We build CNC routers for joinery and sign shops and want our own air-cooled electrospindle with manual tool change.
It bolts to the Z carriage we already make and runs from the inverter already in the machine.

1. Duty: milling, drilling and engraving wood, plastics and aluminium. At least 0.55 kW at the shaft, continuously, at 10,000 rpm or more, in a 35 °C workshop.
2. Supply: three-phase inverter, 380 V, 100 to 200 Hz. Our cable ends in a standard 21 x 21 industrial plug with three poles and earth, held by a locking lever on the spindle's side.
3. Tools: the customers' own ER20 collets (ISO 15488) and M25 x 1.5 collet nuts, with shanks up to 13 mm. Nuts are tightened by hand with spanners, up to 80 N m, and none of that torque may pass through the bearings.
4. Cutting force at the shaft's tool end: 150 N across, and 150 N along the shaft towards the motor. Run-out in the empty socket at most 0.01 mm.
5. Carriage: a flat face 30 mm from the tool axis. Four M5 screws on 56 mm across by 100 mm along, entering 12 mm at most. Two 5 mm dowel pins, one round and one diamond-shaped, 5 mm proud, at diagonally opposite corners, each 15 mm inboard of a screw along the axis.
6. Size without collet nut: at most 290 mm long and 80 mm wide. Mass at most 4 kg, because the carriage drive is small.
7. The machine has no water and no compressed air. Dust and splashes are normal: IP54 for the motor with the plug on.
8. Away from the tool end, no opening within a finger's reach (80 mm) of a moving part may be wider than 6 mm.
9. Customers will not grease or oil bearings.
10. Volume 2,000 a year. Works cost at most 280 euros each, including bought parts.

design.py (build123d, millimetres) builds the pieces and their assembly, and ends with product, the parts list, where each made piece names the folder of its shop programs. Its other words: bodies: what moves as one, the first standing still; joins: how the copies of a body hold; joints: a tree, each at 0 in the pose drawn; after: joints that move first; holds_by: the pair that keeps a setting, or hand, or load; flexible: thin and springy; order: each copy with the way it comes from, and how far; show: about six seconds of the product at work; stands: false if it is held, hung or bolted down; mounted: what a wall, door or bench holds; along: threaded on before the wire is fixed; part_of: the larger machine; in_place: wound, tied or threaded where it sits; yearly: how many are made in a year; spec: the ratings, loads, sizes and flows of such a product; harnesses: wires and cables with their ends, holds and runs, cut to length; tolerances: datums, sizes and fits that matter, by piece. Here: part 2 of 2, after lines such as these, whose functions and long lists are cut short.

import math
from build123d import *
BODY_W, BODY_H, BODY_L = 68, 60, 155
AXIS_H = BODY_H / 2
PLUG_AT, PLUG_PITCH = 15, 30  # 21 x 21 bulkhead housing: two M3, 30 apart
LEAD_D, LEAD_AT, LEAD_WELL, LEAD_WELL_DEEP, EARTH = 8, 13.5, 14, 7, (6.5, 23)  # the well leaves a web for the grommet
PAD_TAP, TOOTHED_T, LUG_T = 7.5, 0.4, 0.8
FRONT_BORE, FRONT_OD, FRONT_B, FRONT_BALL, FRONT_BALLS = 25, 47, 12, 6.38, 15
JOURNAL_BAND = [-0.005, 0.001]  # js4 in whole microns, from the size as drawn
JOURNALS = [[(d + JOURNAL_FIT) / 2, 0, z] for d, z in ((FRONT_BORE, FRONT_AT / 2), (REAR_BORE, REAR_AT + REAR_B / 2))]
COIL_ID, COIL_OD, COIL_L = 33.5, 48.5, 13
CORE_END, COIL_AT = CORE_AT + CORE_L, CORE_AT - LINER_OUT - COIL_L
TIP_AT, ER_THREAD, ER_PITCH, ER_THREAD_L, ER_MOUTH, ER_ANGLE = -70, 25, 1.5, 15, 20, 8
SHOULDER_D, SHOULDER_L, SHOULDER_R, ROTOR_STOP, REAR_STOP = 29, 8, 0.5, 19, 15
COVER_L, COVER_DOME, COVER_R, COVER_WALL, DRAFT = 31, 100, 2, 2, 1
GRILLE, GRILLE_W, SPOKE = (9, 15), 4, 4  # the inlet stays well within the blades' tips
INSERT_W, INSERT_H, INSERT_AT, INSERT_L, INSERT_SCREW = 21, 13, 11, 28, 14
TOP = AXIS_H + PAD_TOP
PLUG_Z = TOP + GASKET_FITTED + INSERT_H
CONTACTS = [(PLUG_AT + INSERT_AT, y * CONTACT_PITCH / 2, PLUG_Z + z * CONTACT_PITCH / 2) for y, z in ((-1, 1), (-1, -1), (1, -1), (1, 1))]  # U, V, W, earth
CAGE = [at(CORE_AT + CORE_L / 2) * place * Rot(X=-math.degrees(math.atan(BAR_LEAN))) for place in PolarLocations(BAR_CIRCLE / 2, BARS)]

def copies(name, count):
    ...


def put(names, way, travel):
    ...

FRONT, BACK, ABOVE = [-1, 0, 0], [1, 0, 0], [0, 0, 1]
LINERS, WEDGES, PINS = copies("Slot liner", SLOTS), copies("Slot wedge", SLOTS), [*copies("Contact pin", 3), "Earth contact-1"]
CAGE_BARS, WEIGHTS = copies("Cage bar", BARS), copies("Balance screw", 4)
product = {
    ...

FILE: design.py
    "order": [
        {"put": ["Body-1"]},
        {"group": "stator", "steps": [{"put": ["Stator core-1"]}, put(LINERS, BACK, 100), put(WEDGES, BACK, 100), {"put": ["Winding-1"], "in_place": "wound"}]},  # one stroke draws coils and wedges in together
        put("@stator", FRONT, 145),
        put("Stator screw-1", ABOVE, 15),
        put("Grommet-1", ABOVE, 15),
        put("Earth washer-1", ABOVE, 5),
        put("Earth screw-1", ABOVE, 10),
        {"group": "cage rotor", "steps": [
            {"put": ["Rotor core-1"]}, *[put(bar, list(place.z_axis.direction), 100) for bar, place in zip(CAGE_BARS, CAGE)], put("End ring-1", FRONT, 10), put("End ring-2", BACK, 10)]},
        {"group": "spindle", "steps": [
            {"put": ["Shaft-1"]}, put("Balance ring-1", BACK, 155), put("@cage rotor", BACK, 150), put("Balance ring-2", BACK, 55),  # then the core is ground true to the journals
            put(["Front outer ring-2", "Front inner ring-2"], FRONT, 75), put(["Outer spacer-1", "Inner spacer-1"], FRONT, 65), put(["Front outer ring-1", "Front inner ring-1"], FRONT, 60),
            put("Nose-1", FRONT, 80), put("Retainer-1", BACK, 175), put("Labyrinth nut-1", FRONT, 45),
            put(["Rear inner ring-1", "Rear outer ring-1"], BACK, 35), put("Lock nut-1", BACK, 25),
            put(WEIGHTS[:2], ABOVE, 10), put(WEIGHTS[2:], [0, 0, -1], 10)]},  # the whole rotor is balanced in two planes to G2.5, which settles these screws' holes and lengths
        put("@spindle", FRONT, 180),
        put(copies("Nose screw", 4), FRONT, 20),
        {"group": "shield", "steps": [{"put": ["Rear shield-1"]}, put("Wave washer-1", FRONT, 15), put("O-ring-1", FRONT, 10)]},
        put("@shield", BACK, 35),
        put(copies("Shield screw", 4), BACK, 15),
        put("Fan-1", BACK, 15),
        put("Fan washer-1", BACK, 10),
        put("Fan screw-1", BACK, 15),
        put("Fan cover-1", BACK, 30),
        put(copies("Cover screw", 4), BACK, 35),
        put("Gasket-1", ABOVE, 10),
        put(["Connector housing-1", "Locking lever-1"], ABOVE, 20),
        put(copies("Earth washer", 3)[1:], ABOVE, 30),  # their teeth cut through the paint and bond the housing to the body
        put(copies("Connector screw", 2), ABOVE, 30),
        put("Connector seal-1", BACK, 25),
        put(["Connector insert-1", *PINS], BACK, 45),
        put("Insert screw-1", ABOVE, 10),
        put("Label-1", [0, -1, 0], 5),
    ],
    "harnesses": [{
        "name": "Motor leads", "after": "Earth screw-1",  # the phase leads come with the stator, and the lug goes on before its screw
        "ends": {
            "coil": {"on": "Winding-1", "by": "lead", "at": [COIL_AT, 0, AXIS_H + (COIL_ID + COIL_OD) / 4], "out": FRONT, "row": [0, 1, 0], "pitch": 1.6},
            "insert": {"on": "Connector insert-1", "by": "screw", "at": [PLUG_AT + INSERT_AT, 0, PLUG_Z], "out": FRONT, "pins": dict(zip("123", CONTACTS))},
            "earth pin": {"on": "Earth contact-1", "by": "screw", "at": CONTACTS[3], "out": FRONT},
            "earth": {"on": "Earth screw-1", "by": "ring M3", "at": [EARTH[1], EARTH[0], TOP + TOOTHED_T], "out": FRONT, "row": ABOVE}},
        "holds": {"bush": {"by": "glue", "on": "Grommet-1", "at": [LEAD_AT, 0, TOP - LEAD_WELL_DEEP + 1], "along": ABOVE}},  # silicone fills the grommet: no slack or pull reaches the motor room
        "runs": [["coil", 12.5, "bush", 75, [11, -3, PLUG_Z - 9], [7, -6, PLUG_Z - 2], [10, -6, PLUG_Z + 7], [17, -6, PLUG_Z + 4], [15, -3, PLUG_Z - 5], [10, 1, PLUG_Z - 1], [15, 1, PLUG_Z + 2], "insert"],  # slack to wire the insert outside
                 ["earth", 80, [6, 7, PLUG_Z - 8], [6, 8, PLUG_Z + 7], [16, 8, PLUG_Z + 8], [19, 8, PLUG_Z - 4], [11, 6, PLUG_Z - 4], [12, 5, PLUG_Z + 4], "earth pin"]],
        "wires": [*[[phase, f"coil.{k + 1}", f"insert.{k + 1}", f"0.5 mm2 PTFE {colour}", 1.5] for k, (phase, colour) in enumerate(zip("UVW", ("brown", "black", "grey")))],
                  ["PE", "earth pin.1", "earth.1", "0.5 mm2 PTFE green-yellow"]]}],
    "tolerances": {"Shaft": {"datums": [[(FRONT_BORE + SHOULDER_D) / 4, 0, 0], JOURNALS[0]], "features": [{"at": place, "size": JOURNAL_BAND} for place in JOURNALS]}},
    "show": [{"move": {"latch": 70}, "seconds": 1}, {"move": {"latch": 0}, "seconds": 1}, {"move": {"spin": 1440}, "seconds": 4, "steady": True}],
    "spec": {
        "volts": 380, "watts": 650, "ip": 54, "size": [BODY_L + COVER_L - TIP_AT, BODY_W, None], "grams": 3500,  # watts at the shaft, 810 drawn; IP54 with the plug on
        "mates": [["Shaft-1", "ER20 chuck"], ["Body-1", "M5"]],
        "flows": [{"of": "air", "in": [BODY_L + COVER_L - 2, 0, AXIS_H + GRILLE[1]], "out": [1, -30, AXIS_H + 14]}],
        "loads": [{"joint": "spin", "newton_metres": 0.56}, {"on": "Shaft-1", "newtons": 150, "way": [0, 1, 0], "at": [TIP_AT, 0, AXIS_H]},
                  {"on": "Shaft-1", "newtons": 150, "way": BACK, "at": [TIP_AT, 0, AXIS_H]}],
    },
}
